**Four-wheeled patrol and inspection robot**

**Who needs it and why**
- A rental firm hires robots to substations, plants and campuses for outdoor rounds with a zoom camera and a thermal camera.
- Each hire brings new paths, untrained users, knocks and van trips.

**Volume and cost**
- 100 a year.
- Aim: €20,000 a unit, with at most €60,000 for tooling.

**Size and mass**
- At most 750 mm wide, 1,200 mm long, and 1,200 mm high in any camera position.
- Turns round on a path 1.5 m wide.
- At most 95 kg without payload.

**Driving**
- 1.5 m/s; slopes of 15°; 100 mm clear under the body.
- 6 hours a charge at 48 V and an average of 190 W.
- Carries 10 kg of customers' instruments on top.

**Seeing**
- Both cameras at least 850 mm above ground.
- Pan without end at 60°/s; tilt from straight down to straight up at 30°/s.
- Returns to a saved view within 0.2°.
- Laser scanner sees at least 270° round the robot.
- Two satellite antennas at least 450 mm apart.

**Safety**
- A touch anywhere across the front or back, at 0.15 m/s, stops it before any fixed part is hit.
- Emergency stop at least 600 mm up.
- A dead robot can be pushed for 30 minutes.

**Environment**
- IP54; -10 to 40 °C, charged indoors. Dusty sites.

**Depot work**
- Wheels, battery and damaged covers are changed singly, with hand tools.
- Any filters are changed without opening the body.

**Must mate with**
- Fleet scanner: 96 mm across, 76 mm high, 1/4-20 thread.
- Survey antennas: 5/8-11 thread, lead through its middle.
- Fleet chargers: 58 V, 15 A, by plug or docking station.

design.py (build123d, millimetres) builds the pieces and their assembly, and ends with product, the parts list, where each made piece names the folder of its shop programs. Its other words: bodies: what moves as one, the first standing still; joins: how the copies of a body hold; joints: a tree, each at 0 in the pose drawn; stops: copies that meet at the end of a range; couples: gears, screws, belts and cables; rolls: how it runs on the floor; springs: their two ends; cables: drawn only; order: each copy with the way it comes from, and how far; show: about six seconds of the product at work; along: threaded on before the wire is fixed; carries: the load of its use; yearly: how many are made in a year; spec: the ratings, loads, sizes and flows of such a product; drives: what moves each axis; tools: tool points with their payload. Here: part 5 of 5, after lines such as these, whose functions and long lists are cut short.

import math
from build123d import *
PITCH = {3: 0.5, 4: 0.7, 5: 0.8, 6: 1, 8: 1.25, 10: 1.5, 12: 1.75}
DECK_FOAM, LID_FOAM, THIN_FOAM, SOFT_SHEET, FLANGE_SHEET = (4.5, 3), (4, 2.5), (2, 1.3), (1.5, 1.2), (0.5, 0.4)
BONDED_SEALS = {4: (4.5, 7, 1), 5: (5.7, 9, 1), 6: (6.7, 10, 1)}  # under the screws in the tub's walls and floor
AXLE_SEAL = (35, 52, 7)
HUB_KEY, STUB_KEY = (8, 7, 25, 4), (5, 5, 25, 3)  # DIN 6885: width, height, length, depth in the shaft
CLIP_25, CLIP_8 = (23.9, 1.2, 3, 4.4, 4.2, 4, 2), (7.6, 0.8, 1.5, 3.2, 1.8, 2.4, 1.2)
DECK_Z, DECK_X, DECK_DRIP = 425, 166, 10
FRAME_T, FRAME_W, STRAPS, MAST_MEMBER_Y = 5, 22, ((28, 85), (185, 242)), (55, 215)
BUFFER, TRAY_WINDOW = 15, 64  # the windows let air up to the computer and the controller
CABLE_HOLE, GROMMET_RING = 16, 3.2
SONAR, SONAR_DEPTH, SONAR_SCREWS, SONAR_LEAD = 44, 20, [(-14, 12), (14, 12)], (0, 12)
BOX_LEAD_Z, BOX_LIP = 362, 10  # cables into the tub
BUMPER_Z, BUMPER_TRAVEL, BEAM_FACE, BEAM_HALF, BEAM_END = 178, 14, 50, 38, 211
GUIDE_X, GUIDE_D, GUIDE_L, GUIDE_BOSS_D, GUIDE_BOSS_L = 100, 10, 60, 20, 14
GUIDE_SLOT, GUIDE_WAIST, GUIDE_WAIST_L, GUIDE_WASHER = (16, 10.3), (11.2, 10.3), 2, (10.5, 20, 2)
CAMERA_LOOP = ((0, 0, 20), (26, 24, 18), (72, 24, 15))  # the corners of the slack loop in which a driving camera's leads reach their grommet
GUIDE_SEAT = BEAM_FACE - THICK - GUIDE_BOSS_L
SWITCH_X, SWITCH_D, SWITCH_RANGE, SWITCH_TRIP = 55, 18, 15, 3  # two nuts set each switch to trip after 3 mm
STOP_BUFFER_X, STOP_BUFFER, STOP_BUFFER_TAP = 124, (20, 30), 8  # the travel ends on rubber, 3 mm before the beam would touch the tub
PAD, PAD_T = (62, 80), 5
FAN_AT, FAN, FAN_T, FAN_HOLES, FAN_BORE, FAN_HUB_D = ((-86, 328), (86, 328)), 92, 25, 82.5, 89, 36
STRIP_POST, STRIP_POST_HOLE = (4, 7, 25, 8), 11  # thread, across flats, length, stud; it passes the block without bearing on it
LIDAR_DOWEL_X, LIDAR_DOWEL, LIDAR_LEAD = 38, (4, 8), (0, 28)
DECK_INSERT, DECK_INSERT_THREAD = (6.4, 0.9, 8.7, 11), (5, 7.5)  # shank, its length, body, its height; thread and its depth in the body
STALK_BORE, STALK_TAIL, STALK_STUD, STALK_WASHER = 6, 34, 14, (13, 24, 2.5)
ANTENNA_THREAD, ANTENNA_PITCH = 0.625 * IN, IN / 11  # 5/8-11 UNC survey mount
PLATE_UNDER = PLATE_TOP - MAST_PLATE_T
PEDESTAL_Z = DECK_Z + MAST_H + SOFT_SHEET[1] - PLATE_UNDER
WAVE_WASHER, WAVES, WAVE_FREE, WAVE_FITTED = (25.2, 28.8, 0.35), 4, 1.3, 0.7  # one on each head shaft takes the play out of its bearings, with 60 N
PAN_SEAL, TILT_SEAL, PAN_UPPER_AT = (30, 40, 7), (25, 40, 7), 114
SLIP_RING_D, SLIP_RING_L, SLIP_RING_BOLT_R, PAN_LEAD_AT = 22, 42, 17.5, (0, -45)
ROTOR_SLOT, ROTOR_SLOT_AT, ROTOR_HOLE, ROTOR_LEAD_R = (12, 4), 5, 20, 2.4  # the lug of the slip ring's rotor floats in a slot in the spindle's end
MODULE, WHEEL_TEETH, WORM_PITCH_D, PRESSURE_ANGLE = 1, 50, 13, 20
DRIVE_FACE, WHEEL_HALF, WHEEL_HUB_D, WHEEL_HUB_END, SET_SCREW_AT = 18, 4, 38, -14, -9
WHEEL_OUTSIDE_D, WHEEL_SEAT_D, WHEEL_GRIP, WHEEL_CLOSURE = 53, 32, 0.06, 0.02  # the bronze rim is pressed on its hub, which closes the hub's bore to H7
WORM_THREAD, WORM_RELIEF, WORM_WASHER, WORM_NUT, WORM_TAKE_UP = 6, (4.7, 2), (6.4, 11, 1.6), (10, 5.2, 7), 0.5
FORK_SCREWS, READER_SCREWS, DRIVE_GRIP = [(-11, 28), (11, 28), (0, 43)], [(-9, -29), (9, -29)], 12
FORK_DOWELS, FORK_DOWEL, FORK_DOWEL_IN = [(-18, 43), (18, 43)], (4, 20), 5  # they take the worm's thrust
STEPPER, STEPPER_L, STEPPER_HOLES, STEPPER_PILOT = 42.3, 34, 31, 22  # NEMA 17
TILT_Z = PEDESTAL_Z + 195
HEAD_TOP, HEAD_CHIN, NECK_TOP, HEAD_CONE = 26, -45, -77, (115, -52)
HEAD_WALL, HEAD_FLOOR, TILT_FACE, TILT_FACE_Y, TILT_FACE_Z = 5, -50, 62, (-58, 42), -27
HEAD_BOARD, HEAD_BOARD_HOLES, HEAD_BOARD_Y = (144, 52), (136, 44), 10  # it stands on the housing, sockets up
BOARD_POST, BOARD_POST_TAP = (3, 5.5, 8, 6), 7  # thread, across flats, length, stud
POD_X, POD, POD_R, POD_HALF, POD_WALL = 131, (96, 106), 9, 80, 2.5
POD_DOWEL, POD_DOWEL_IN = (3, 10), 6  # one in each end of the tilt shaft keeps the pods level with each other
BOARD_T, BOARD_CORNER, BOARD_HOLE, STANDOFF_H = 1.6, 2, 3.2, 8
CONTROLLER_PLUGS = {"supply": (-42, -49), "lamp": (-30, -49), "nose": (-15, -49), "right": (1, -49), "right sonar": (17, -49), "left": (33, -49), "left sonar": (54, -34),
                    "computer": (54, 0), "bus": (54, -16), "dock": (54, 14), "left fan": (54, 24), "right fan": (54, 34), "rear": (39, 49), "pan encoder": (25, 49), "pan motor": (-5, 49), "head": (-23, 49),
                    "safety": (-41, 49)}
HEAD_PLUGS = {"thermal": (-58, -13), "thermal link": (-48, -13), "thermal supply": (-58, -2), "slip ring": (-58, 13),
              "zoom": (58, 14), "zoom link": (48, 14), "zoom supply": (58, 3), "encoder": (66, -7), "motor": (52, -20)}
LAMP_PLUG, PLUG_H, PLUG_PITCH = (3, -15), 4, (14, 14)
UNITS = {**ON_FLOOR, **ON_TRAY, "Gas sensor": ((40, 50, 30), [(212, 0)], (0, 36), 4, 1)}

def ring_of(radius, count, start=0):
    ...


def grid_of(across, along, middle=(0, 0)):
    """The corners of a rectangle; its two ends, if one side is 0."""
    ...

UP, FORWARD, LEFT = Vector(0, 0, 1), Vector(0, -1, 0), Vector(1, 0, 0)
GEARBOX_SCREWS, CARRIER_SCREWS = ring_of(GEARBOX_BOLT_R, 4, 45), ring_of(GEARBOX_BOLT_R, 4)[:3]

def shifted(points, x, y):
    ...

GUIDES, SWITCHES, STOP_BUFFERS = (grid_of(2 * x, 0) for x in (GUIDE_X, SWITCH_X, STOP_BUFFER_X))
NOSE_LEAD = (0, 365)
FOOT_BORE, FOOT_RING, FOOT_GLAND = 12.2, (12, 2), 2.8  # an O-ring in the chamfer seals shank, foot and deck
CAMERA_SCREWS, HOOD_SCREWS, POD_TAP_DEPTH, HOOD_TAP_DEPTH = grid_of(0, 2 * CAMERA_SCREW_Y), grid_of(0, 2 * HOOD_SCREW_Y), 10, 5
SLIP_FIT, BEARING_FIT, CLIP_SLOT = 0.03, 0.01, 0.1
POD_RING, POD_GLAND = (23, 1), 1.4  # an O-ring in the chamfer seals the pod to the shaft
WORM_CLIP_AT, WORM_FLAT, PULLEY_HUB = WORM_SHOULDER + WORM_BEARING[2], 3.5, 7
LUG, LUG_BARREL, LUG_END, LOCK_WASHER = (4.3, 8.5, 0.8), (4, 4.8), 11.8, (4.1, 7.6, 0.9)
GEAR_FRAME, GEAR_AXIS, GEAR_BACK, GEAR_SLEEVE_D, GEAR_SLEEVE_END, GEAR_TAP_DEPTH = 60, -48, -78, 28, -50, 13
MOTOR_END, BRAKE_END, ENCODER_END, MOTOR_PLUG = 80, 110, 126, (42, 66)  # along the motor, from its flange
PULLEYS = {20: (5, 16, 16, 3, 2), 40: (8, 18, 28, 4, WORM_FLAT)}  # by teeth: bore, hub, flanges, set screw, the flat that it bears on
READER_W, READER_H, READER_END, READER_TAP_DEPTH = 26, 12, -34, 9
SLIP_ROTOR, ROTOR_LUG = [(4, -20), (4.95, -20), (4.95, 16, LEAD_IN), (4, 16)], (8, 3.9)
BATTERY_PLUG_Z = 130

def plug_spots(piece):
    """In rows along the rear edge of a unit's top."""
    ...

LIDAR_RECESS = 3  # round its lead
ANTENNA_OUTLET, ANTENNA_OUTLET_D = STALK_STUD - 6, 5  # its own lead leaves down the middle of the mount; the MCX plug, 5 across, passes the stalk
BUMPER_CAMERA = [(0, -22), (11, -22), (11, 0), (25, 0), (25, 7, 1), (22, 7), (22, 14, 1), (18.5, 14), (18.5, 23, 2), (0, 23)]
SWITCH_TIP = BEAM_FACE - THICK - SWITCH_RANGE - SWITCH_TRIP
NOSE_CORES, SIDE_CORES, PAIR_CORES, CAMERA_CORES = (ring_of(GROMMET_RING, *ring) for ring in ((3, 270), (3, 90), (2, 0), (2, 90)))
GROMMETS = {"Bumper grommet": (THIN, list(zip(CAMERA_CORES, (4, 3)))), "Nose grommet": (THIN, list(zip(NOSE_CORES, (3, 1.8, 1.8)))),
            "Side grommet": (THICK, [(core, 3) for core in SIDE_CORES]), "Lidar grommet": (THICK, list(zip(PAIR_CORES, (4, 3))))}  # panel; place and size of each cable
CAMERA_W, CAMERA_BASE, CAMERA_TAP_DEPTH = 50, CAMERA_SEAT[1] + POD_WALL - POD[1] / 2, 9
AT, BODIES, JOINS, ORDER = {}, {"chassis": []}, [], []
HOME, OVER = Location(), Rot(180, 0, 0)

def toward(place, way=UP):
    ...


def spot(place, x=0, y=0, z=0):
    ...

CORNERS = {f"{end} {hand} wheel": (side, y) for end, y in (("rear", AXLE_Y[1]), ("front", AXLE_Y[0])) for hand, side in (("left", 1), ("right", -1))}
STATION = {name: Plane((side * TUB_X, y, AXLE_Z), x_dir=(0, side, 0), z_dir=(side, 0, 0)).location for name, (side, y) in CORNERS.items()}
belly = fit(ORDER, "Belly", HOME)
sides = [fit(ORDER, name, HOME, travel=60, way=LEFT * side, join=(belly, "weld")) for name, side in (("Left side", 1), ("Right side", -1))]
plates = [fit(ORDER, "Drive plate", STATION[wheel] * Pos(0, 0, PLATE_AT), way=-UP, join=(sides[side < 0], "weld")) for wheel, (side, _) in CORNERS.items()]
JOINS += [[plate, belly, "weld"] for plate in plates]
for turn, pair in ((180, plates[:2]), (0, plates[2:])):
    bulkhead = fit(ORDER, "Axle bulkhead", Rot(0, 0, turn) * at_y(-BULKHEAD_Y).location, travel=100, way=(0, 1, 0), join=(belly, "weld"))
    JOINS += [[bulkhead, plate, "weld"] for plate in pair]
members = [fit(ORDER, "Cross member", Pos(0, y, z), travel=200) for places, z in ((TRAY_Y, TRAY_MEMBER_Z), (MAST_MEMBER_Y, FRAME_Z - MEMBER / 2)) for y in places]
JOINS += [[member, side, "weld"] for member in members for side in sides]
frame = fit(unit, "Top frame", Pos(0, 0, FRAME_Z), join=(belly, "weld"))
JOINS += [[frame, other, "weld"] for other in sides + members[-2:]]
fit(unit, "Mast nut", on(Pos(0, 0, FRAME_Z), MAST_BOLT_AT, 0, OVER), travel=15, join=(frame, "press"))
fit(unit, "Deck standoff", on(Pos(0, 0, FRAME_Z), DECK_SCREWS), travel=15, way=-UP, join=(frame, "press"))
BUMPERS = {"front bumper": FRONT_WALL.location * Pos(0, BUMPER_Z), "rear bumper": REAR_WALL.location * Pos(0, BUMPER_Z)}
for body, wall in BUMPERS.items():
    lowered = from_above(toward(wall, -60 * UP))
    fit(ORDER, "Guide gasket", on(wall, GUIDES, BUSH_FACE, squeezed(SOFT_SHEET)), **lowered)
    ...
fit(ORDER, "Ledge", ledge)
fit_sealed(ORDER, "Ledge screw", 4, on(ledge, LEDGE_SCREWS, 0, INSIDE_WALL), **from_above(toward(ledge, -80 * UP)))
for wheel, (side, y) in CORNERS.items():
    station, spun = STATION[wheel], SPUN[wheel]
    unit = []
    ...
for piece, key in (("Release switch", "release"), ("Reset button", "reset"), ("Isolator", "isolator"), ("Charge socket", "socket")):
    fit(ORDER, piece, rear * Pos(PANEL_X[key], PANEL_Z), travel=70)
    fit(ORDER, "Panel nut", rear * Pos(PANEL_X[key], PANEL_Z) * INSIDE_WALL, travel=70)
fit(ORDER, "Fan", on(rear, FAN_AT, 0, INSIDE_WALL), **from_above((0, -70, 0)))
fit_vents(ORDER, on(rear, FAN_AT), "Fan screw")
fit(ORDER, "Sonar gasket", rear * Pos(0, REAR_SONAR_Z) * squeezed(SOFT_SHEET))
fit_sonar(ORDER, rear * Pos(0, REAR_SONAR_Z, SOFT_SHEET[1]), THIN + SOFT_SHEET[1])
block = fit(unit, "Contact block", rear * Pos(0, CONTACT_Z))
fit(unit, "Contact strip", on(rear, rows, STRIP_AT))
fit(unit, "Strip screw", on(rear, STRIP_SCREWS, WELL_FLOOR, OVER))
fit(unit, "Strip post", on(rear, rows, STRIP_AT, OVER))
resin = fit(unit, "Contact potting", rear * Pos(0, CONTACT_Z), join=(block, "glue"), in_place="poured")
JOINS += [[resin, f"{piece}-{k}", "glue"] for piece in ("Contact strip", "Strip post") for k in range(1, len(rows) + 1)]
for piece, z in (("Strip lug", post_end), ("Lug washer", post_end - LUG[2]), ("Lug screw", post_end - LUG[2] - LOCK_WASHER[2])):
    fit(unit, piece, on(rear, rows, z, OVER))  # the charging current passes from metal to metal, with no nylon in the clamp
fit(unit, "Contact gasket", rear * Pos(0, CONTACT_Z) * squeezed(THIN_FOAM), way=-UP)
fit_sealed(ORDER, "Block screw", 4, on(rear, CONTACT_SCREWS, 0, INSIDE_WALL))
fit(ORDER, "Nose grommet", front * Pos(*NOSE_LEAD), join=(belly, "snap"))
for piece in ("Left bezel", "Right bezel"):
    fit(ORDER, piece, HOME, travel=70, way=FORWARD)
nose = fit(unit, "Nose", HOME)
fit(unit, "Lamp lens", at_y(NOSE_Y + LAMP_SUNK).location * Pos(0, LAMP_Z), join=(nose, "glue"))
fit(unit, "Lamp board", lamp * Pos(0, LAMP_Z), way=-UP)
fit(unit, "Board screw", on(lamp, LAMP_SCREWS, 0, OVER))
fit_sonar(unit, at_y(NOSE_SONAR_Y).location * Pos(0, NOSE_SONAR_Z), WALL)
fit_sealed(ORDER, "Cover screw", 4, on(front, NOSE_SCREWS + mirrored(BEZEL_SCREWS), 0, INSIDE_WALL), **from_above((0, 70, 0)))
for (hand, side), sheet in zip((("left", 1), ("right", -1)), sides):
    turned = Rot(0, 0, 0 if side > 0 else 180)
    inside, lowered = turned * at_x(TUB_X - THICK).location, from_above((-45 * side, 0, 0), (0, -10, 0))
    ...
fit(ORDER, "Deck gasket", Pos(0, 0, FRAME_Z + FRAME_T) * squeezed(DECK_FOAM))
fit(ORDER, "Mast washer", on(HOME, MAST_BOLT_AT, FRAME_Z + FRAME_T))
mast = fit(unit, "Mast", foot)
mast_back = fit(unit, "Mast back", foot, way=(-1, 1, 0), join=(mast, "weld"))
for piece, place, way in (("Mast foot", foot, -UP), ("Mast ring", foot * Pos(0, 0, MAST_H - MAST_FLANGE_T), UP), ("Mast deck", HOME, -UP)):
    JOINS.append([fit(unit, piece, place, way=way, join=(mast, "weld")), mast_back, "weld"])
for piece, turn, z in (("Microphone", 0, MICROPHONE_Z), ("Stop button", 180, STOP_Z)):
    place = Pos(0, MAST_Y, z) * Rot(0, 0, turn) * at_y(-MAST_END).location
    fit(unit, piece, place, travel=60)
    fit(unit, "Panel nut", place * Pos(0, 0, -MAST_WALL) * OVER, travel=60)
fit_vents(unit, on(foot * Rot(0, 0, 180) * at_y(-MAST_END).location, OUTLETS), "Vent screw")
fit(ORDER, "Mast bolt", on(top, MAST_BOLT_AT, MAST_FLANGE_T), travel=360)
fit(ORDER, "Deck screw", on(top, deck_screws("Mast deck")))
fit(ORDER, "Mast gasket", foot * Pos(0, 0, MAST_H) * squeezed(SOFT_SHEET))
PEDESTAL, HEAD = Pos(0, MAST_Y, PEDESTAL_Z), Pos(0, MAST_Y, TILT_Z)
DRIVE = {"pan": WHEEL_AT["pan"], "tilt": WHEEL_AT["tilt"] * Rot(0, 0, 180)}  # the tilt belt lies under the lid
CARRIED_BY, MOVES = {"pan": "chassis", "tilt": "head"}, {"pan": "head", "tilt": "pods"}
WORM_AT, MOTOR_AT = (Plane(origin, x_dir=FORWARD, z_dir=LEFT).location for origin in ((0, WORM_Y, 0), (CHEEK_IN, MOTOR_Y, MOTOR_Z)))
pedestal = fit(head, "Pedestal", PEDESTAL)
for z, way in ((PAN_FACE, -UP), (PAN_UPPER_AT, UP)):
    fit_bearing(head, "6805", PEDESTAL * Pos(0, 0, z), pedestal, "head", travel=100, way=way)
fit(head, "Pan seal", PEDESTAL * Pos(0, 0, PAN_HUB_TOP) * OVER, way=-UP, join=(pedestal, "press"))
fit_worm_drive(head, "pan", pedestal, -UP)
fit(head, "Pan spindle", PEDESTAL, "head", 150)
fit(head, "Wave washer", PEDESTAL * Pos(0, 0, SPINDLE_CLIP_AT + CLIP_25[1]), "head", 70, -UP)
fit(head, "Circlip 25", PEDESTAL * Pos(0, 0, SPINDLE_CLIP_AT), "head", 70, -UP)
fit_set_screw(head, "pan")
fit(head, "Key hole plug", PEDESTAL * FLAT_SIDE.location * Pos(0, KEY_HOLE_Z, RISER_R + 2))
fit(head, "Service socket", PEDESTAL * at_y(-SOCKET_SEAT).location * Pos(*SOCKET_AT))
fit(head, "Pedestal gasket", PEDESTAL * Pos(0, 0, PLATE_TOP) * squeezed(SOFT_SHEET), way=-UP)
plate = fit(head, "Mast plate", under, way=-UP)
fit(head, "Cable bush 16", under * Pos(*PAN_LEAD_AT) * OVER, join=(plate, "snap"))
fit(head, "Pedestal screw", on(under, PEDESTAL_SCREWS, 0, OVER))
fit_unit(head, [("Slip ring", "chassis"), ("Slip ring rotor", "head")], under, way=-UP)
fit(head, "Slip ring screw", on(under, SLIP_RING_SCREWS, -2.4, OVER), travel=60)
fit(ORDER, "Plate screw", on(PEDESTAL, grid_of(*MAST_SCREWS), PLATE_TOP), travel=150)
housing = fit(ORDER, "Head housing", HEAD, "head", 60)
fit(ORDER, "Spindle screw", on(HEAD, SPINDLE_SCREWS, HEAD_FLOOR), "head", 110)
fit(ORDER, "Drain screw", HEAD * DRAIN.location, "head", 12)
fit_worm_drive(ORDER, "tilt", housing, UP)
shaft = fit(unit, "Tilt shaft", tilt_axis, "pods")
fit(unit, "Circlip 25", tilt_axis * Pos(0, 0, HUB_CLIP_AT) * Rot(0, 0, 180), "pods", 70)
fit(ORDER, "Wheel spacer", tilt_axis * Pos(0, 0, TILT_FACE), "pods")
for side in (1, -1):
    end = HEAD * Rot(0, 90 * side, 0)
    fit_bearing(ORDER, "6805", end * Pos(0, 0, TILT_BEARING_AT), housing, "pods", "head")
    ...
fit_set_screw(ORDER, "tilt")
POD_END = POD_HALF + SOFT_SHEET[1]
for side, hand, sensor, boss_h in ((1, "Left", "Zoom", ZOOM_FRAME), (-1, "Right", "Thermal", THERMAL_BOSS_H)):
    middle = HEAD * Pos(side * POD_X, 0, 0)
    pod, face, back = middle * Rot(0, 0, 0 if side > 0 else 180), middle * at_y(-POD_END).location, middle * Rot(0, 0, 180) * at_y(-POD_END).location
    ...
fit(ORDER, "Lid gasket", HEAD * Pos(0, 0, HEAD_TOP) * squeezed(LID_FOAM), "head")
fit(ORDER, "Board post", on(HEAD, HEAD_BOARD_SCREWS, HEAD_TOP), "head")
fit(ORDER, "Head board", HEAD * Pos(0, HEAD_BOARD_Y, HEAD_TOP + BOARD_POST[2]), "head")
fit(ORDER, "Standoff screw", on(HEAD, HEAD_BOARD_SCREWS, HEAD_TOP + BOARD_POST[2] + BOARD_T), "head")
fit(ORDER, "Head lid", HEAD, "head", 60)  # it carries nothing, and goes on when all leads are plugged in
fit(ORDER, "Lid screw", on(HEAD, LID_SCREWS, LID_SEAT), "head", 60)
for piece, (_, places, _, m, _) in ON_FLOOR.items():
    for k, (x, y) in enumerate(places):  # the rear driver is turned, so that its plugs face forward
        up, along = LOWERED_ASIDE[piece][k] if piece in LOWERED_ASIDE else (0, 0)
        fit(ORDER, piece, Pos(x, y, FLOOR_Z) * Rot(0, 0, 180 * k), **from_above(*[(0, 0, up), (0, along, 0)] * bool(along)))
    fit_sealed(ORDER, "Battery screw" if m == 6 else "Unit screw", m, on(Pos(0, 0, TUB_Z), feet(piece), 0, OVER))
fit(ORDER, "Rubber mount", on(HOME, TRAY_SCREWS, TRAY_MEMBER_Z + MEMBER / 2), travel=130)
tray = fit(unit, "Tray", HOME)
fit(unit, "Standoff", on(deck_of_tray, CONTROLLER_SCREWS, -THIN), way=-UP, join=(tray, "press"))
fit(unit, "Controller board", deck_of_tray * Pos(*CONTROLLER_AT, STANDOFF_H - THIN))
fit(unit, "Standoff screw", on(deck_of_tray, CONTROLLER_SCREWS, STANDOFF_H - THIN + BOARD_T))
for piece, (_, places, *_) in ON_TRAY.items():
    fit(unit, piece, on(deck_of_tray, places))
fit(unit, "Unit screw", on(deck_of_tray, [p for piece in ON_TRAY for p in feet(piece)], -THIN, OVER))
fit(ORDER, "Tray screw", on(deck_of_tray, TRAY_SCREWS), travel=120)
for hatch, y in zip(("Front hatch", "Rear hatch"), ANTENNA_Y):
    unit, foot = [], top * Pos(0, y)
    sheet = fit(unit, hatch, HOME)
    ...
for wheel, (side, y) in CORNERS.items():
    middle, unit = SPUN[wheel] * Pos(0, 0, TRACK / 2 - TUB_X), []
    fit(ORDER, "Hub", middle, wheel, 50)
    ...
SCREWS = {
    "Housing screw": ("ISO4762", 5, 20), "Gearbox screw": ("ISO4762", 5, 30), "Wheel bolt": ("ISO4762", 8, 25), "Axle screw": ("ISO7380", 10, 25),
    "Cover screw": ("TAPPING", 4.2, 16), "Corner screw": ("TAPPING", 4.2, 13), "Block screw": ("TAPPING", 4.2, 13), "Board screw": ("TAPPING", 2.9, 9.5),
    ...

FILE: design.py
# ==== Cables
# Rails
#   48 V, 30 A: battery > isolator > fuse block. From there 30 A through the contactor to the two servo drivers (12 A each at full power),
#               3 x 5 A to the converters, and 1 A to the standby pack's charger.
#   Charging, 15 A: charge socket and dock strips > diode module > the battery's own charge port. Socket and strips are dead until a charger
#               feeds them, and with the isolator off all else is dead, charger or none, but for the standby pack's lead to the release key.
#   24 V, 8 A:  converter > computer (1.3 A), controller board and safety relay. The board feeds lamp (0.4 A), fans (0.25 A), range and gas sensors (0.2 A)
#               and the head (0.5 A); the relay feeds the contactor's coil (0.1 A), the pan and tilt motors (1 A) and the four brakes, which the economiser
#               lifts with 1.6 A and then holds at half voltage, with 0.4 A.
#   12 V, 5 A:  converter > router (0.5 A), lidar (0.9 A) and both driving cameras (0.2 A each), each by its own lead.
#   5 V, 3 A:   converter > inertial unit and satellite receiver (0.5 A).
#   12 V, 1 A:  head board > zoom and thermal camera.
#   With all of these on, and 8 W for relay, controller and idling drivers, the rails take 132 W, or 146 W from the battery. Rolling at 1 m/s adds 35 W,
#               and turning 9 W on average. At 190 W the battery's 1280 Wh last 6 hours, with a tenth left.
# Stop circuit
#   The stop button opens the safety relay's three contacts: contactor coil, pan and tilt motors, brakes. Its safe outputs take the torque off both drivers,
#               whose choppers take what the motors feed back. It resets by hand, and only if the contactor's mirror contact shows that it has opened.
#   The relay holds the drivers to a creep of 0.15 m/s, unless two permits reach it, each by its own cable: the controller's CLEAR for the sonars, and
#               the computer's for the lidar. Each is a train of 24 V pulses at 50 Hz that the program sends one by one; 30 ms without an edge mean creep.
#               So an open core, a short to either rail, a shorted transistor and a hung processor all fail to creep.
#               From creep the robot stands after 40 ms and 8.3 mm on wet paving, within the 11 mm that a tripped bumper has left.
#   A pressed bumper stops the wheels and locks that direction. The robot may creep back, and the lock ends when the bumper is free.
#   The charge socket's pilot contact locks both directions.
#   The release key changes the brakes over from the economiser to the standby pack, which holds them open for 50 minutes of pushing, whatever the state of
#               battery, isolator, fuses, converter and relay. Its second contact tells the relay to take the torque off.
# Loads and inputs
#   Wheel motors, brakes, encoders: one hybrid cable each to a channel of a servo driver (6 A, 13 A peak).
#   Pan motor and encoder: controller board. Tilt motor and encoder: head board. Each has a TMC2226 set to 1.3 A.
#   CAN: computer, controller, front driver, inertial unit, rear driver, battery. RS485: controller to sensors and head. Fans, lamp: controller's outputs.
#   Each bus ends in 120 ohms: CAN in computer and battery, RS485 on the two boards. The controller biases the RS485 pair.
#   A TVS array stands behind every CAN and RS485 header of the two boards, and headers that are alike have the same pin-out.
#   Network: the router's seven ports go to computer, lidar, two driving cameras, service socket, and by two links of the slip ring to the two pod cameras.
#   The head's leads end in JST GH plugs of six ways at most, which pass spindle, tilt shaft and bushes one by one.
# A cable holds all the cores of its run. Its plugs, its ties on the cross members and the spare length under each hatch are not drawn
POWER, SIGNAL, NETWORK, COAX = "orange rubber", "grey rubber", "blue rubber", "black rubber"


def lead(d, finish, start, moves, end, body="chassis", place=HOME, begins_on=None):
    """Each move goes to the coordinates that it names; a bare letter takes the end's. Bends have a radius of three diameters.
    begins_on: another body, and how many bends move with it."""
    corners = [Vector(start)]
    for move in [*moves.split(), "x,y,z"]:
        aim = dict(zip("xyz", corners[-1])) | {word[0]: float(word[1:] or tuple(end)["xyz".index(word[0])]) for word in move.split(",")}
        corners.append(Vector(*aim.values()))
    ways = [(b - a).normalized() for a, b in zip(corners, corners[1:])]
    through = [(corners[0], ways[0])]
    for corner, before, after in zip(corners[1:], ways, ways[1:]):
        back = 3.1 * d * math.tan(math.radians(before.get_angle(after)) / 2)
        through += [(corner - before * back, before), (corner + after * back, after)]
    other, bends = begins_on or (body, 0)
    return {"d": d, "finish": finish,
            "through": [[other if k <= 2 * bends else body, spot(place, *p), toward(place, way)] for k, (p, way) in enumerate([*through, (corners[-1], ways[-1])])]}


def plug(piece, k, copy=0):
    (_, deep, high), *_ = UNITS[piece]
    x, y = plug_spots(piece)[k]
    return spot(AT[piece][copy], *((x, deep / 2 + PLUG_H, BATTERY_PLUG_Z) if piece == "Battery" else (x, y, high + PLUG_H)))


def terminal(piece, z, copy=0, x=0, y=0):
    return spot(AT[piece][copy], x, y, z)


def controller(name, pin=0):
    x, y = CONTROLLER_PLUGS[name]
    return terminal("Controller board", BOARD_T, 0, x + pin, y)


def head_board(name):
    x, y = HEAD_PLUGS[name]
    return x, HEAD_BOARD_Y + y, HEAD_TOP + BOARD_POST[2] + BOARD_T


def motor(copy):
    return terminal("Wheel motor", MOTOR_PLUG[1], copy, MOTOR_PLUG[0])


def sonar(copy):
    return terminal("Sonar", 0, copy, *SONAR_LEAD)


def slip_ring(x, y):
    return terminal("Slip ring", -SLIP_RING_L, 0, x, y)


def rotor_lead(k):
    """Where one of the three leads leaves the slip ring's rotor, in the head's frame."""
    return *ring_of(ROTOR_LEAD_R, 3, 30)[k], PEDESTAL_Z + PLATE_UNDER + SLIP_ROTOR[-1][1] - TILT_Z


def pod_lead(side, z):
    """Where a lead leaves a pod's camera, in the head's frame."""
    return side * (POD_X - CAMERA_W / 2), -1.5, z


def lug(copy):
    return terminal("Strip lug", LUG_BARREL[0] / 2, copy, LUG_END)


def release_key(core):
    return terminal("Release switch", -42, 0, *ring_of(6, 5, 198)[core])


def camera_lead(d, finish, body, core, moves, end):
    """From a driving camera round its slack loop, which only flexes as the bumper slides, through the grommet, and on by the moves."""
    wall = BUMPERS[body] * Pos(*CAMERA_CORES[core])
    loop = " ".join("x{},y{},z{}".format(*spot(wall, *corner)) for corner in CAMERA_LOOP)
    return lead(d, finish, spot(wall, z=BEAM_FACE + PAD_T + BUMPER_CAMERA[0][1]), f"{loop} {moves}", end, begins_on=(body, 1))


def lidar_lead(core):
    return terminal("Lidar base", LIDAR_RECESS, 0, *shifted(PAIR_CORES, *LIDAR_LEAD)[core])


def duct(side, core):
    """The y and z of a cable's way through a side grommet."""
    y, z = SIDE_CORES[core]
    return f"y{side * y}", f"z{BOX_LEAD_Z + z}"


def stepper(axis, place=HOME):
    return spot(place.inverse() * DRIVE[axis] * MOTOR_AT, z=-STEPPER_L - PLUG_H)


CABLES = [
    # 48 V
    lead(8, POWER, plug("Battery", 1), "y308 x,z", terminal("Isolator", -55, 0, 0, -5)),
    lead(8, POWER, terminal("Isolator", -55, 0, 0, 5), "y413 x,y", plug("Fuse block", 1)),
    lead(8, POWER, plug("Fuse block", 0), "z197 x28,y397,z235 x,y,z280", plug("Contactor", 3)),
    lead(7, POWER, plug("Contactor", 2), "z229 x-87,y31,z256 x-77,y-339 x,y,z187", plug("Servo driver", 3)),
    lead(7, POWER, plug("Contactor", 0), "z229 x,y", plug("Servo driver", 3, 1)),
    lead(4, POWER, plug("Fuse block", 3), "z216 x-155,y-123,z305 x,y,z379", plug("Converter 24 V", 0)),
    lead(4, POWER, plug("Fuse block", 4), "z201 y15,z404 y-122 x,y", plug("Converter 12 V", 0)),
    lead(4, POWER, plug("Fuse block", 2), "z247 x,y-193,z400 y,z369", plug("Converter 5 V", 0)),
    lead(3, POWER, plug("Fuse block", 5), "z223 x,y", plug("Standby pack", 0)),
    # Charging
    lead(6, POWER, terminal("Charge socket", -24, 0, 0, -3), "y x,z193", plug("Dock diode", 0)),
    lead(4, POWER, lug(0), "x-19 x,y", plug("Dock diode", 1)),
    lead(4, POWER, lug(2), "x y,z168", plug("Dock diode", 2)),
    lead(6, POWER, plug("Dock diode", 3), "z204 x,y180,z", plug("Battery", 0)),
    # Wheel motors
    lead(7, POWER, plug("Servo driver", 0, 1), "z248 x,y", motor(0)),
    lead(7, POWER, plug("Servo driver", 6, 1), "z255 x,y", motor(1)),
    lead(7, POWER, plug("Servo driver", 6), "z214 x82,y-289,z240 x,y", motor(2)),
    lead(7, POWER, plug("Servo driver", 0), "z211 x-82,y-291,z241 x,y", motor(3)),
    # Brakes
    lead(4, POWER, plug("Safety relay", 0), "z223 x,y", plug("Brake economiser", 0)),
    lead(4, POWER, release_key(2), "y434 x,y,z183", plug("Brake economiser", 1)),
    lead(4, POWER, release_key(0), "y430 x,y,z224", plug("Standby pack", 1)),
    lead(4, POWER, release_key(4), "y425 x,y,z180", plug("Servo driver", 5, 1)),
    lead(4, POWER, release_key(1), "y437 y370,z335 x98,y-334,z240 x,y,z181", plug("Servo driver", 5)),
    # 24, 12 and 5 V
    lead(4, POWER, plug("Converter 24 V", 1), "z374 x,y", controller("supply")),
    lead(4, POWER, plug("Converter 24 V", 2), "z405 x,y", plug("Computer", 0)),
    lead(4, POWER, plug("Converter 24 V", 3), "z379 x-153,y-59,z389 x,y,z235", plug("Safety relay", 8)),
    lead(4, POWER, plug("Converter 12 V", 2), "z376 x,y", plug("Router", 5)),
    lead(3, POWER, plug("Converter 12 V", 3), "z363 y,z373 x,z408", lidar_lead(1)),
    camera_lead(3, POWER, "front bumper", 1, "y-406 x,z325 y-335,z370 y", plug("Converter 12 V", 4)),
    camera_lead(3, POWER, "rear bumper", 1, "y464 x43,z212 y-122,z373 x,y", plug("Converter 12 V", 1)),
    lead(3, POWER, plug("Converter 5 V", 1), "z405 y5 y35,z391 y z200 x", plug("Inertial unit", 2)),
    lead(3, POWER, plug("Converter 5 V", 2), "z378 x,y", plug("Satellite receiver", 3)),
    *[lead(1.8, finish, controller("lamp", 1.25 * side), f"z388 x{x},y-376 y-410,z{NOSE_LEAD[1] + z} y-431 x,y-440,z", terminal("Lamp board", 0, 0, LAMP_PLUG[0] + side, LAMP_PLUG[1]))
      for side, finish, (x, z) in ((-1, "red rubber", NOSE_CORES[2]), (1, "black rubber", NOSE_CORES[1]))],
    lead(3, POWER, controller("left fan"), "z348 x92,y-87,z364 x66,y157 x28,y366,z313 y,z", terminal("Fan", FAN_T / 2, 0, FAN / 2, 30)),
    lead(3, POWER, controller("right fan"), "z396 x-23,y45,z384 x-30,y,z", terminal("Fan", FAN_T / 2, 1, -FAN / 2, 30)),
    lead(5, POWER, controller("head"), "z355 y-129,z393 x,y", slip_ring(-4, 0)),
    # Stop circuit
    lead(4, SIGNAL, controller("safety"), "z366 x-139,y-122 y46,z229 x,y", plug("Safety relay", 9)),
    lead(3, SIGNAL, plug("Computer", 5), "z404 x,y,z264", plug("Safety relay", 11)),
    lead(4, SIGNAL, plug("Safety relay", 2), "z226 x,y", plug("Contactor", 1)),
    lead(5, SIGNAL, plug("Safety relay", 13), "z226 x79,y5 y-299,z250 x,y,z188", plug("Servo driver", 4)),
    lead(5, SIGNAL, plug("Safety relay", 3), "z253 x,y", plug("Servo driver", 4, 1)),
    lead(4, SIGNAL, terminal("Stop button", -47), "y150 x,z232 y", plug("Safety relay", 12)),
    lead(3, SIGNAL, terminal("Reset button", -32), "y447 y216,z223 x,y", plug("Safety relay", 5)),
    lead(4, SIGNAL, release_key(3), "y434 x,y,z283", plug("Safety relay", 6)),
    lead(3, SIGNAL, terminal("Charge socket", -24, 0, 0, 5), "y403 x,y,z234", plug("Safety relay", 4)),
    lead(4, SIGNAL, terminal("Bumper switch", -24, 0), "y-382 x-96,y-270,z252 y-18 x,y,z222", plug("Safety relay", 10)),
    lead(4, SIGNAL, terminal("Bumper switch", -24, 1), "y-387 x123,y-205,z275 x,y,z225", plug("Safety relay", 14)),
    lead(4, SIGNAL, terminal("Bumper switch", -24, 2), "y451 y410,z226 x,y", plug("Safety relay", 7)),
    lead(4, SIGNAL, terminal("Bumper switch", -24, 3), "y449 y345,z233 x,y,z222", plug("Safety relay", 1)),
    # CAN and RS485
    lead(4, SIGNAL, plug("Computer", 1), "z399 x,y", controller("computer")),
    lead(4, SIGNAL, controller("bus"), "z368 x143,y z284 x", plug("Servo driver", 2)),
    lead(4, SIGNAL, plug("Servo driver", 1), "z182 x-76,y-302,z245 y-3,z201 x,y,z173", plug("Inertial unit", 0)),
    lead(4, SIGNAL, plug("Inertial unit", 1), "z170 y197,z235 x37,y315 x,y,z179", plug("Servo driver", 2, 1)),
    lead(4, SIGNAL, plug("Servo driver", 1, 1), "z212 x,y224,z", plug("Battery", 2)),
    lead(3, SIGNAL, controller("rear"), "z399 x51,y50,z393 x,y464,z", sonar(0)),
    lead(3, SIGNAL, controller("nose"), f"z{NOSE_LEAD[1] - GROMMET_RING} x,y-415 y-438 y-430,z336 z", sonar(1)),
    lead(3, SIGNAL, controller("left"), f"{duct(1, 2)[1]} y-228 x153,{duct(1, 2)[0]} x180 x,y", plug("Gas sensor", 0)),
    lead(3, SIGNAL, controller("left sonar"), f"{duct(1, 1)[1]} x14,y-211 x154,{duct(1, 1)[0]} x250 x270,y z", sonar(2)),
    lead(3, SIGNAL, controller("right"), f"{duct(-1, 2)[1]} x-149,y-82 {duct(-1, 2)[0]} x-180 x,y", plug("Gas sensor", 0, 1)),
    lead(3, SIGNAL, controller("right sonar"), f"z366 x-145,y-121 {duct(-1, 1)[0]},{duct(-1, 1)[1]} x-250 x-270,y z", sonar(3)),
    lead(3, SIGNAL, controller("dock"), "z405 x-79,y57,z394 x-22,y,z", lug(1)),
    # Network, sound and antennas
    lead(4, NETWORK, plug("Router", 0), "z367 y-129,z407 x11,y x,z395", plug("Computer", 4)),
    lead(4, NETWORK, plug("Router", 7), "z397 x,y", lidar_lead(0)),
    lead(4, NETWORK, plug("Router", 2), "z376 y-174,z387 x,y", slip_ring(3, -3)),
    lead(4, NETWORK, plug("Router", 3), "z385 x23,y x,z408", slip_ring(3, 3)),
    lead(4, NETWORK, plug("Router", 4), "z373 x12,y116 z640 x3.5,y92,z725 z768 x,y90,z785 z", terminal("Service socket", -14)),
    camera_lead(4, NETWORK, "front bumper", 0, "y-403 x47,z376 x,y", plug("Router", 8)),
    camera_lead(4, NETWORK, "rear bumper", 0, "y453 x37,y171,z337 x,y,z374", plug("Router", 1)),
    lead(4, SIGNAL, plug("Computer", 2), "z399 x,y87 z372 y115 z590 y76,z640 z", terminal("Microphone", -12)),
    lead(4, SIGNAL, plug("Computer", 3), "z399 x,y", plug("Satellite receiver", 0)),
    lead(3, COAX, plug("Satellite receiver", 1), "z374 y1 z396 x,y", terminal("Satellite antenna", ANTENNA_OUTLET, 0)),
    lead(3, COAX, plug("Satellite receiver", 2), "z394 x,y", terminal("Satellite antenna", ANTENNA_OUTLET, 1)),
    lead(3, COAX, plug("Router", 9), f"z372 x149,y-30 {duct(1, 0)[0]},{duct(1, 0)[1]} x", terminal("Radio antenna", 0, 0)),
    lead(3, COAX, plug("Router", 6), f"z388 x-132,{duct(-1, 0)[0]} x-155,{duct(-1, 0)[1]} x", terminal("Radio antenna", 0, 1)),
    # Pan drive and head
    lead(3, POWER, controller("pan motor"), "z393 x18,y116 z622 y92 x-4,z687 z x-35 y", stepper("pan")),
    lead(3, SIGNAL, controller("pan encoder"), "z384 x-41,y-130 y68 x-13 y118,z428 x,z661 y86 z", spot(DRIVE["pan"], 0, READER_END, DRIVE_FACE - READER_H / 2)),
    lead(3, POWER, rotor_lead(1), "z-48 y39,z-7 x-46,z49 x,y", head_board("slip ring"), "head", HEAD),
    lead(3, NETWORK, rotor_lead(2), "z-41 x-9,y-19 x-39,z50 x,y", head_board("thermal link"), "head", HEAD),
    lead(3, NETWORK, rotor_lead(0), "z-48 y39,z-7 x38,z50 x,y", head_board("zoom link"), "head", HEAD),
    lead(3, POWER, head_board("motor"), "z52 y-53 x23,z-31 x,y", stepper("tilt", HEAD), "head", HEAD),
    lead(3, SIGNAL, head_board("encoder"), "z51 y39 x,z32 y,z21", (TILT_FACE - READER_H / 2, -READER_END - 8, READER_W / 2), "head", HEAD),
    lead(3, NETWORK, pod_lead(1, 1.6), "x1.7 y50 x17 x,z50 y", head_board("zoom"), "head", HEAD, ("pods", 1)),
    lead(2, POWER, pod_lead(1, -1.6), "x1.2 y58 x12 x40,z47 x,y", head_board("zoom supply"), "head", HEAD, ("pods", 1)),
    lead(3, NETWORK, pod_lead(-1, 1.6), "x-1.7 y50 x-17 x,z50 y", head_board("thermal"), "head", HEAD, ("pods", 1)),
    lead(2, POWER, pod_lead(-1, -1.6), "x-1.2 y58 x-15 y37,z47 x,y", head_board("thermal supply"), "head", HEAD, ("pods", 1)),
]

GREY, PALE, WHITE, DARK = "#8b8b96 paint", "#dcdce4 paint", "#f4f4f6 paint", "#45454e paint"
SHEET, BAR, CAST = "aluminium 5052-H32", "aluminium 6061-T6", "aluminium A356"
MADE = {
    (SHEET, GREY): ["Front hatch", "Mast deck", "Rear hatch", "Sonar bracket", "Mast", "Mast back"],
    (SHEET, "#5c5c66 paint"): ["Belly", "Left side", "Right side", "Axle bulkhead"], (SHEET, PALE): ["Bumper beam"],
    (SHEET, WHITE): ["Pod cover", "Left hood", "Right hood"], (SHEET, "aluminium"): ["Tray"],
    (BAR, "#5c5c66 paint"): ["Top frame", "Cross member", "Drive plate"], (BAR, GREY): ["Mast foot", "Mast ring"], (BAR, PALE): ["Guide boss", "Mast plate", "Ledge"],
    (BAR, WHITE): ["Zoom bezel", "Thermal bezel", "Window frame"], (BAR, DARK): ["Bearing housing"],
    (BAR, "aluminium"): ["Hub", "Hub cap", "Antenna stalk", "Antenna foot", "Worm bracket", "Camera seat"],
    ("aluminium 6063-T6", WHITE): ["Pod"],
    (CAST, "#e4e4ea paint"): ["Rim"], (CAST, WHITE): ["Pedestal", "Head housing"],
    ("PA12", GREY): ["Nose", "Front left fender", "Front right fender", "Rear left fender", "Rear right fender"],
    ("PA12", PALE): ["Left bezel", "Right bezel", "Side box base", "Bumper pad"], ("PA12", WHITE): ["Head lid", "Reflector"],
    ("ASA", GREY): ["Side box", "Side box cap"], ("ASA", PALE): ["Bumper corner"],
    ("PA12", "black plastic"): ["Contact block"], ("acrylic", "#ffffff plastic"): ["Lamp lens"], ("acetal (POM)", "black plastic"): ["Guide bush"],
    ("rubber NR", "#4a4a52 rubber"): ["Tyre"], ("rubber EPDM", "#70707a rubber"): ["Left wing", "Right wing"],
    ("foam", "black rubber"): ["Deck gasket", "Lid gasket", "Contact gasket"],  # closed-cell EPDM sponge
    ("rubber NBR", "black rubber"): ["Housing gasket"],  # fibre-filled gasket sheet
    ("silicone", "#c8c8cc rubber"): ["Pod gasket", "Mast gasket", "Pedestal gasket", "Sonar gasket", "Guide gasket", "Frame gasket"],
    ("alloy steel 42CrMo4", "blackened steel"): ["Axle"], ("steel C45", "steel"): ["Worm"],
    ("stainless steel 303", "stainless steel"): ["Pan spindle", "Tilt shaft", "Worm wheel hub", "Wheel spacer"], ("brass C260", "nickel"): ["Contact strip"],
    ("stainless steel 304", "stainless steel"): ["Bumper spring"], ("FR4", "green"): ["Controller board", "Head board", "Lamp board"],
}


def threads(points, m, start, end, male=False, pitch=None):
    return [{"male": male, "d": m, "pitch": pitch or PITCH[m], "from": [x, y, start], "to": [x, y, end]} for x, y in points]


def bought(name, material, finish, grams, cut=None, **words):
    return {"bought": name, "material": material, "finish": finish, "grams": grams, **({"threads": cut} if cut else {}), **words}


def cased(piece, name, finish, grams, material="aluminium"):
    _, _, spacing, m, _ = UNITS[piece]
    return {piece: bought(name, material, finish, grams, threads(grid_of(*spacing), m, 0, 2 * m + 2))}


def pulley(piece, teeth, grams):
    bore, hub, _, m, flat = PULLEYS[teeth]
    name = f"toothed pulley, 2 mm pitch, {teeth} teeth, bore {bore}, with one set screw M{m}"
    cut = {"d": m, "pitch": PITCH[m], "to": [hub / 2 - 1, 0, PULLEY_HUB / 2]}
    return {piece: bought(name, "aluminium", "aluminium", grams, [{"male": False, "from": [bore / 2, 0, PULLEY_HUB / 2], **cut}]),
            f"{piece} screw": bought(name, "steel", "blackened steel", 0.3, [{"male": True, "from": [flat, 0, PULLEY_HUB / 2], **cut}])}


def hexagon_post(size, grams):
    m, across, length, stud = size
    return bought(f"male-female hexagon standoff M{m} x {length} + {stud}, {across} across flats, brass", "brass", "brass", grams,
                  threads(MIDDLE, m, -1.5 * PITCH[m], -stud, True) + threads(MIDDLE, m, length, length - 2 * m))


MIDDLE, BLACK = [(0, 0)], "black plastic"
STAINLESS = {"material": "stainless steel 304", "finish": "stainless steel"}  # A2-70
WHEEL_UNIT = "brushless servo gearmotor 48 V 250 W, 3000 rpm, with 24 V spring brake, 1024-line encoder and 30:1 right-angle planetary gearbox"
STEPPER_UNIT, LIDAR_UNIT = "hybrid stepper motor, NEMA 17 x 34 with rear plug, 24 V 1.3 A, 0.26 N m", "16-line lidar, 12 V 10 W, IP67"
SLIP_UNIT = "capsule slip ring 22 mm, 6 ways of 2 A and two 100 Mbit Ethernet links, with JST GH plugs on its rotor"
BOUGHT = {
    "Gearbox": bought(WHEEL_UNIT, "aluminium", "aluminium", 1150, threads(GEARBOX_SCREWS, 5, 0, -GEAR_TAP_DEPTH)),
    "Wheel motor": bought(WHEEL_UNIT, "steel", "black paint", 1300), "Gearbox output": bought(WHEEL_UNIT, "steel", "steel", 190),
    "Stepper": bought(STEPPER_UNIT, "steel", "black paint", 175, threads(grid_of(STEPPER_HOLES, STEPPER_HOLES), 3, 0, -4.5)),
    "Stepper shaft": bought(STEPPER_UNIT, "stainless steel 303", "ground steel", 45),
    **pulley("Motor pulley", 20, 6), **pulley("Worm pulley", 40, 14),
    "Belt": bought("timing belt round-tooth 2 mm, 6 wide, endless, 140 long, 70 teeth", "rubber", "black rubber", 1.1, flexible=True),
    "Worm wheel": bought(f"throated worm wheel, module {MODULE}, {WHEEL_TEETH} teeth, for a single right-hand worm, bore {WHEEL_SEAT_D} H7, CuSn12", "phosphor bronze", "bronze", 82),
    "Encoder ring": bought("multipole ring magnet 37 x 31 x 8", "ferrite", "dark grey plastic", 12),
    "Encoder reader": bought("absolute magnetic encoder reader, 5 V 0.1 W", "PA6", BLACK, 8, threads(READER_SCREWS, 3, DRIVE_FACE, DRIVE_FACE - READER_TAP_DEPTH)),
    "Slip ring": bought(SLIP_UNIT, "PC", BLACK, 32), "Slip ring rotor": bought(SLIP_UNIT, "PC", BLACK, 6),
    **{f"Bearing {kind} {ring} ring": {"bought": f"BEARING {kind}"} for kind in ("6205", "6005", "6805") for ring in ("outer", "inner")},
    **{f"Bearing F688 {ring} ring": bought("flanged ball bearing F688 8 x 16 x 5, C3", "bearing steel 100Cr6", "steel", grams) for ring, grams in (("outer", 3), ("inner", 1.2))},
    **{piece: bought("rotary shaft seal {} x {} x {}, type A, nbr".format(*size), "rubber", "black rubber", grams)
       for piece, size, grams in (("Axle seal", AXLE_SEAL, 18), ("Pan seal", PAN_SEAL, 10), ("Tilt seal", TILT_SEAL, 12))},
    **{f"Circlip {d}": bought(f"shaft circlip DIN 471 {d} x {clip[1]}, groove {clip[0]} x {clip[1] + CLIP_SLOT:.1f}", "spring steel", "blackened spring steel", grams, flexible=True)
       for d, clip, grams in ((25, CLIP_25, 1.8), (8, CLIP_8, 0.2))},
    **{piece: bought("parallel key DIN6885 A {} x {} x {}, steel C45".format(*key), "steel C45", "steel", grams) for piece, key, grams in (("Hub key", HUB_KEY, 10), ("Gearbox key", STUB_KEY, 5))},
    "Axle washer": bought("large washer ISO 7093 M10, 30 x 2.5", "stainless steel 304", "stainless steel", 12),
    "Deck insert": bought("closed-end self-clinching nut M5, stainless", "stainless steel 304", "stainless steel", 4.1,
                          threads(MIDDLE, DECK_INSERT_THREAD[0], -DECK_INSERT[1], DECK_INSERT_THREAD[1])),
    "Mast nut": {"bought": "CLINCH M6"}, "Standoff": {"bought": f"STANDOFF M3x{STANDOFF_H}"}, "Deck standoff": {"bought": f"STANDOFF M4x{FRAME_T + DECK_FOAM[1]}"},
    "Guide washer": {"bought": f"ISO7089 M{GUIDE_D}", **STAINLESS}, "Worm nut": {"bought": f"ISO7040 M{WORM_THREAD}"},
    "Worm washer": bought("small washer ISO 7092 M6, 11 x 1.6", "steel", "zinc steel", 0.8),
    "Wave washer": bought("wave spring washer {} x {} x {}, {} waves, {} high when free".format(*WAVE_WASHER, WAVES, WAVE_FREE), "spring steel", "blackened spring steel", 0.4, flexible=True),
    "Contact potting": bought("two-part polyurethane potting resin", "polyurethane", BLACK, 36),
    "Stalk nut": {"bought": "ISO4032 M12", **STAINLESS}, "Stalk washer": {"bought": "ISO7089 M12", **STAINLESS},
    **{piece: {"bought": "ISO2338 {}x{}".format(*size)} for piece, size in (("Lidar dowel", LIDAR_DOWEL), ("Bracket dowel", FORK_DOWEL), ("Pod dowel", POD_DOWEL))},
    **{piece: bought("thick washer DIN 7349 M6, 17 x 3", "stainless steel 304", "stainless steel", 4.6) for piece in ("Mast washer", "Buffer washer")},
    "Strip post": hexagon_post(STRIP_POST, 7.21), "Board post": hexagon_post(BOARD_POST, 1.78),
    "Strip lug": bought("bare crimp ring terminal M4, 1.5-2.5 mm2", "copper, tinned", "tin", 0.74),
    "Lug washer": bought("spring lock washer M4, DIN 127 B, 4.1 x 7.6 x 0.9", "spring steel", "zinc steel", 0.2),  # drawn as a flat ring when tight
    "Bumper buffer": bought("rubber stop buffer {} x {}, one tapped hole M6".format(*STOP_BUFFER), "rubber CR", "black rubber", 16, threads(MIDDLE, 6, 0, STOP_BUFFER_TAP)),
    **{piece: {"bought": "ORING {}x{}".format(*size)} for piece, size in (("Foot O-ring", FOOT_RING), ("Pod O-ring", POD_RING))},
    # A steel ring with a rubber lip inside, drawn as one ring when tight
    **{f"Bonded seal {m}": bought("bonded seal M{}, {} x {} x {}, nitrile".format(m, *size), "stainless steel 304", "stainless steel", m / 25) for m, size in BONDED_SEALS.items()},
    "Guide seal": bought("closed-cell foam sealing washer 10 x 14 x 2", "foam", "black rubber", 0.03),
    "Lidar screw": bought("button head screw 1/4-20 UNC x 1/2", "stainless steel 304", "stainless steel", 4, threads(MIDDLE, 0.25 * IN, 0, -0.5 * IN, True, IN / 20)),
    "Guide screw": bought(f"shoulder screw {GUIDE_D} x {GUIDE_L}, M8, ISO 7379, 12.9", "alloy steel 12.9", "blackened steel", 51, threads(MIDDLE, 8, -2.8, -13, True)),
    "Panel nut": bought("slotted round panel nut M22x1.5, 28 wide, 3.5 thick, brass", "brass", "nickel", 7.5, threads(MIDDLE, 22, 0, 3.5, pitch=1.5)),
    "Switch nut": bought("slotted round panel nut M18x1, 24 wide, 4 thick, brass", "brass", "nickel", 6.4, threads(MIDDLE, SWITCH_D, 0, 4, pitch=1)),

    **{piece: bought(f"sealing membrane grommet for a 16 mm hole, {panel} mm panel, IP67", "rubber EPDM", "black rubber", 1.3) for piece, (panel, _) in GROMMETS.items()},
    **{f"Cable bush {hole}": bought(f"rubber sleeve grommet for a hole of {hole} mm", "rubber EPDM", "black rubber", grams) for hole, grams in ((16, 0.4), (10, 0.2), (8, 0.2))},
    "Hole plug": bought("sealing blanking grommet for a 25 mm hole, 2.5 mm panel, head 30", "silicone", "#f4f4f6 rubber", 2),
    "Fan guard": bought("plastic finger guard 92 x 92 with seal, base of a filter vent", "ABS", BLACK, 14),
    "Filter mat": bought("washable filter mat G3, 92 x 92 x 6", "foam", "grey plastic", 1.5),
    "Vent cover": bought("snap-on louvred cover 96 x 96 for a filter vent, IP54 with its mat", "ABS", BLACK, 42),
    "Rubber mount": bought("rubber buffer mount 15 x 15 M4, stud 10 mm and tapped hole", "steel", "black rubber", 7.6, threads(MIDDLE, 4, 0, -10, True) + threads(MIDDLE, 4, BUFFER, BUFFER - 5)),
    "Bumper switch": bought(f"inductive safety switch M18, 24 V, normally closed, {SWITCH_RANGE} mm on any metal, IP67", "stainless steel 304", "stainless steel", 55,
                            threads(MIDDLE, SWITCH_D, SWITCH_TIP - 10, -23, True, 1)),
    "Driving camera": bought("network driving camera IP67, M22, 12 V 2 W", "aluminium", "#9a9aa2 paint", 90, threads(MIDDLE, 22, 0, -22, True, 1.5)),
    "Stop button": bought("emergency stop button 22 mm, 40 mm head, twist release, 2 NC, IP65", "PA6", "red plastic", 56, threads(MIDDLE, 22, 0, -13, True, 1.5)),
    "Reset button": bought("sealed reset button M22, momentary, 24 V 2 A, IP67", "stainless steel 304", "stainless steel", 30, threads(MIDDLE, 22, 0, -14, True, 1.5)),
    "Release switch": bought("key switch M22, two positions, maintained, two change-over contacts, 24 V 3 A, IP65", "zinc", "chrome", 60, threads(MIDDLE, 22, 0, -14, True, 1.5)),
    "Isolator": bought("battery isolator switch 48 V 100 A, M22, IP67", "PA6", BLACK, 80, threads(MIDDLE, 22, 0, -14, True, 1.5)),
    "Charge socket": bought("charge socket 58 V 15 A with pilot contact and cap, M22, IP67", "zinc", "nickel", 45, threads(MIDDLE, 22, 0, -12, True, 1.5)),
    "Service socket": bought("circular service socket M16, 8 pins, IP67", "brass", "#c4c4cc paint", 30, threads(MIDDLE, 16, 0, -14, True, 1.5)),
    "Fan": bought("axial fan 92 x 92 x 25, 24 V 3 W, 85 m3/h, 45 Pa", "PBT-GF30", BLACK, 100),
    "Sonar": bought("ultrasonic range sensor RS485, 24 V 0.3 W, IP67", "ABS", "#9a9aa2 plastic", 50, threads(SONAR_SCREWS, 3, 0, 8)),
    **cased("Gas sensor", "gas, smoke and climate sensor RS485, 24 V 1 W", "white plastic", 55, "ABS"),
    "Radio antenna": bought("adhesive puck antenna, 4G and Wi-Fi", "ABS", BLACK, 35),
    "Microphone": bought("outdoor pickup microphone, M22, USB 5 V 0.5 W, IP65", "ABS", "white plastic", 110, threads(MIDDLE, 22, 0, -12, True, 1.5)),
    "Satellite antenna": bought("multi-band GNSS antenna, 5/8-11 mount with centre cable outlet, 1.5 m RG174 lead and MCX plug", "ASA", "white plastic", 300,
                                threads(MIDDLE, ANTENNA_THREAD, 0, STALK_STUD + 2, pitch=ANTENNA_PITCH)),
    "Lidar base": bought(LIDAR_UNIT, "aluminium", "aluminium", 350, threads(MIDDLE, 0.25 * IN, 0, 12, pitch=IN / 20)),
    "Lidar window": bought(LIDAR_UNIT, "PC", "#33333c plastic", 350), "Lidar cap": bought(LIDAR_UNIT, "aluminium", "aluminium", 80),
    **{f"{sensor} camera": bought(name, "aluminium", "black paint", grams, [{"male": False, "d": 3, "pitch": PITCH[3], "from": [x, y, CAMERA_BASE], "to": [x, y, CAMERA_BASE + CAMERA_TAP_DEPTH]} for x, y in CAMERA_SCREWS])
       for sensor, name, grams in (("Zoom", "30x zoom network block camera, 12 V 5 W", 300), ("Thermal", "640 x 512 thermal network camera with 25 mm lens, 12 V 3 W", 240))},
    "Zoom window": bought("coated glass window 78 x 2", "glass", "#1c1c24 plastic", 24),
    "Thermal window": bought("coated germanium window 64 x 2", "glass", "#2c2c36 plastic", 34),
    **cased("Battery", "lithium iron phosphate battery pack 48 V 25 Ah, 16 cells, 1280 Wh, with protection board, thermistor, separate charge port and terminated CAN port", "#2b4a78 paint", 10600),
    **cased("Standby pack", "lithium iron phosphate standby battery 24 V 1.5 Ah with 48 V charger, protection board, thermistor and 3 A fuse", "#2b4a78 plastic", 420, "ABS"),
    **cased("Brake economiser", "brake economiser module 24 V 3 A, holding at half voltage", "black paint", 40),
    **cased("Servo driver", "two-channel brushless servo driver 48 V, 2 x 10 A (20 A peak), CAN, with safe torque off, creep and direction-lock inputs, through terminals for the brakes, and brake chopper with resistor", "black paint", 380),
    **cased("Contactor", "DC contactor 48 V 50 A with mirror contact and precharge circuit, coil 24 V 2 W", BLACK, 190, "PA6"),
    **cased("Fuse block", "fuse block 58 V, 30 A main and four blade fuses", BLACK, 110, "PA6"),
    **cased("Dock diode", "two-input ideal diode module 80 V 20 A with 20 A fuse", "black paint", 50),
    **cased("Safety relay", "configurable two-channel safety relay 24 V 3 W, with three contacts of 3 A, four safe outputs and two pulse-monitoring inputs", "yellow plastic", 210, "PA6"),
    **cased("Inertial unit", "inertial measurement unit CAN, 5 V 0.5 W", "orange paint", 50),
    **cased("Computer", "fanless industrial computer 24 V 30 W, with an isolated 24 V output and a terminated CAN port", "dark grey paint", 950), **cased("Router", "4G and Wi-Fi router with 7-port switch, 12 V 6 W", "#38507a paint", 190),
    **cased("Satellite receiver", "dual-antenna RTK receiver with MCX sockets, 5 V 2 W", "aluminium", 140),
    **{piece: entry for volts, amps in ((24, 8), (12, 5), (5, 3))
       for piece, entry in cased(f"Converter {volts} V", f"DC-DC converter 48 V to {volts} V {amps} A", "aluminium", 130).items()},
    **{piece: {"bought": f"{standard} {'' if standard == 'TAPPING' else 'M'}{d}x{length}", **({} if piece == "Wheel set screw" else STAINLESS)} for piece, (standard, d, length) in SCREWS.items()},
}
TYRES = {wheel: f"Tyre-{k}" for k, wheel in enumerate(CORNERS, 1)}
AXES = {"pan": 1, "tilt": 2}

product = {
    "name": "Wheeled patrol and inspection robot",
    "yearly": 100,
    "pieces": {**{piece: {"folder": piece.lower().replace(" ", "_"), "material": material, "finish": finish} for (material, finish), pieces in MADE.items() for piece in pieces}, **BOUGHT},
    "bodies": BODIES,
    "joins": JOINS,
    "joints": [
        *[{"name": wheel, "type": "hinge", "on": "chassis", "moves": wheel, "at": spot(STATION[wheel]), "axis": [1, 0, 0]} for wheel in CORNERS],
        {"name": "pan", "type": "hinge", "on": "chassis", "moves": "head", "at": spot(PEDESTAL, z=PAN_UPPER_AT), "axis": [0, 0, 1]},
        {"name": "tilt", "type": "hinge", "on": "head", "moves": "pods", "at": spot(HEAD), "axis": [1, 0, 0], "range": [-90, 90]},
        *[{"name": f"{axis} {part}", "type": "hinge", "on": CARRIED_BY[axis], "moves": f"{axis} {part}", "at": spot(DRIVE[axis] * place), "axis": toward(DRIVE[axis] * place)}
          for axis in AXES for part, place in (("worm", WORM_AT), ("motor", MOTOR_AT))],
        # A bumper slides on two guides, and also swings in their slots when it is struck at one end
        *[{"name": body, "type": "slide", "on": "chassis", "moves": body, "at": spot(wall), "axis": toward(wall, -UP), "range": [0, BUMPER_TRAVEL]} for body, wall in BUMPERS.items()],
    ],
    "stops": [stop for k, body in enumerate(BUMPERS) for stop in (
        {"joint": body, "at": 0, "between": [f"Guide screw-{2 * k + 1}", f"Guide bush-{2 * k + 1}"]},
        {"joint": body, "at": BUMPER_TRAVEL, "between": [f"Bumper beam-{k + 1}", f"Bumper buffer-{2 * k + 1}"]})],
    "springs": [{"copy": f"Bumper spring-{2 * k + j}", "from": ["chassis", spot(wall, x, y, GUIDE_WASHER[2])], "to": [body, spot(wall, x, y, GUIDE_SEAT)]}
                for k, (body, wall) in enumerate(BUMPERS.items()) for j, (x, y) in enumerate(GUIDES, 1)],
    "couples": [couple for axis, k in AXES.items() for couple in (
        {"follows": f"{axis} worm", "drive": axis, "ratio": WHEEL_TEETH, "between": [f"Worm-{k}", f"Worm wheel-{k}"]},
        {"follows": f"{axis} motor", "drive": f"{axis} worm", "between": [f"Motor pulley-{k}", f"Worm pulley-{k}"], "belt": f"Belt-{k}"})],
    # Head: 0.1 N m at speed, 0.2 when slow, x 2 x 50 at 40%; the worms lock themselves. On 9.5 mm of contact line their flanks bear 230 MPa at 4 N m, and 330 at 8.
    "drives": [
        *[{"joint": wheel, "by": [f"Gearbox-{k}", f"Gearbox output-{k}"], "rated": 21, "peak": 45, "speed": 500, "brake": True} for k, wheel in enumerate(CORNERS, 1)],
        *[{"joint": axis, "by": [f"Stepper-{k}", f"Stepper shaft-{k}"], "rated": 4, "peak": 8, "speed": speed} for (axis, k), speed in zip(AXES.items(), (60, 30))],
    ],
    "rolls": {"along": [0, -1, 0], "wheels": [[wheel, tyre] for wheel, tyre in TYRES.items()]},
    "tools": [{"on": "Zoom camera-1", "at": spot(HEAD, POD_X, -POD_END), "payload_kg": 0}, {"on": "Front hatch-1", "at": [0, -80, DECK_Z], "payload_kg": 10}],
    "carries": [{"on": ["Front hatch-1"], "newtons": 100}],
    "cables": CABLES,
    "order": ORDER,
    "show": [
        {"light": True, "seconds": 0.5}, {"move": {"roll": 700, "pan": 40}, "seconds": 1.8}, {"move": {"pan": -70, "tilt": -55}, "seconds": 1.4},
        {"move": {"pan": 130, "tilt": 40}, "seconds": 1.8}, {"move": {"roll": 0, "pan": 0, "tilt": 0}, "seconds": 1.8},
    ],
    "spec": {"size": [660, 1066, 1025], "grams": 75000, "volts": 48, "watts": 190, "ip": 54, "run_hours": 6},
}
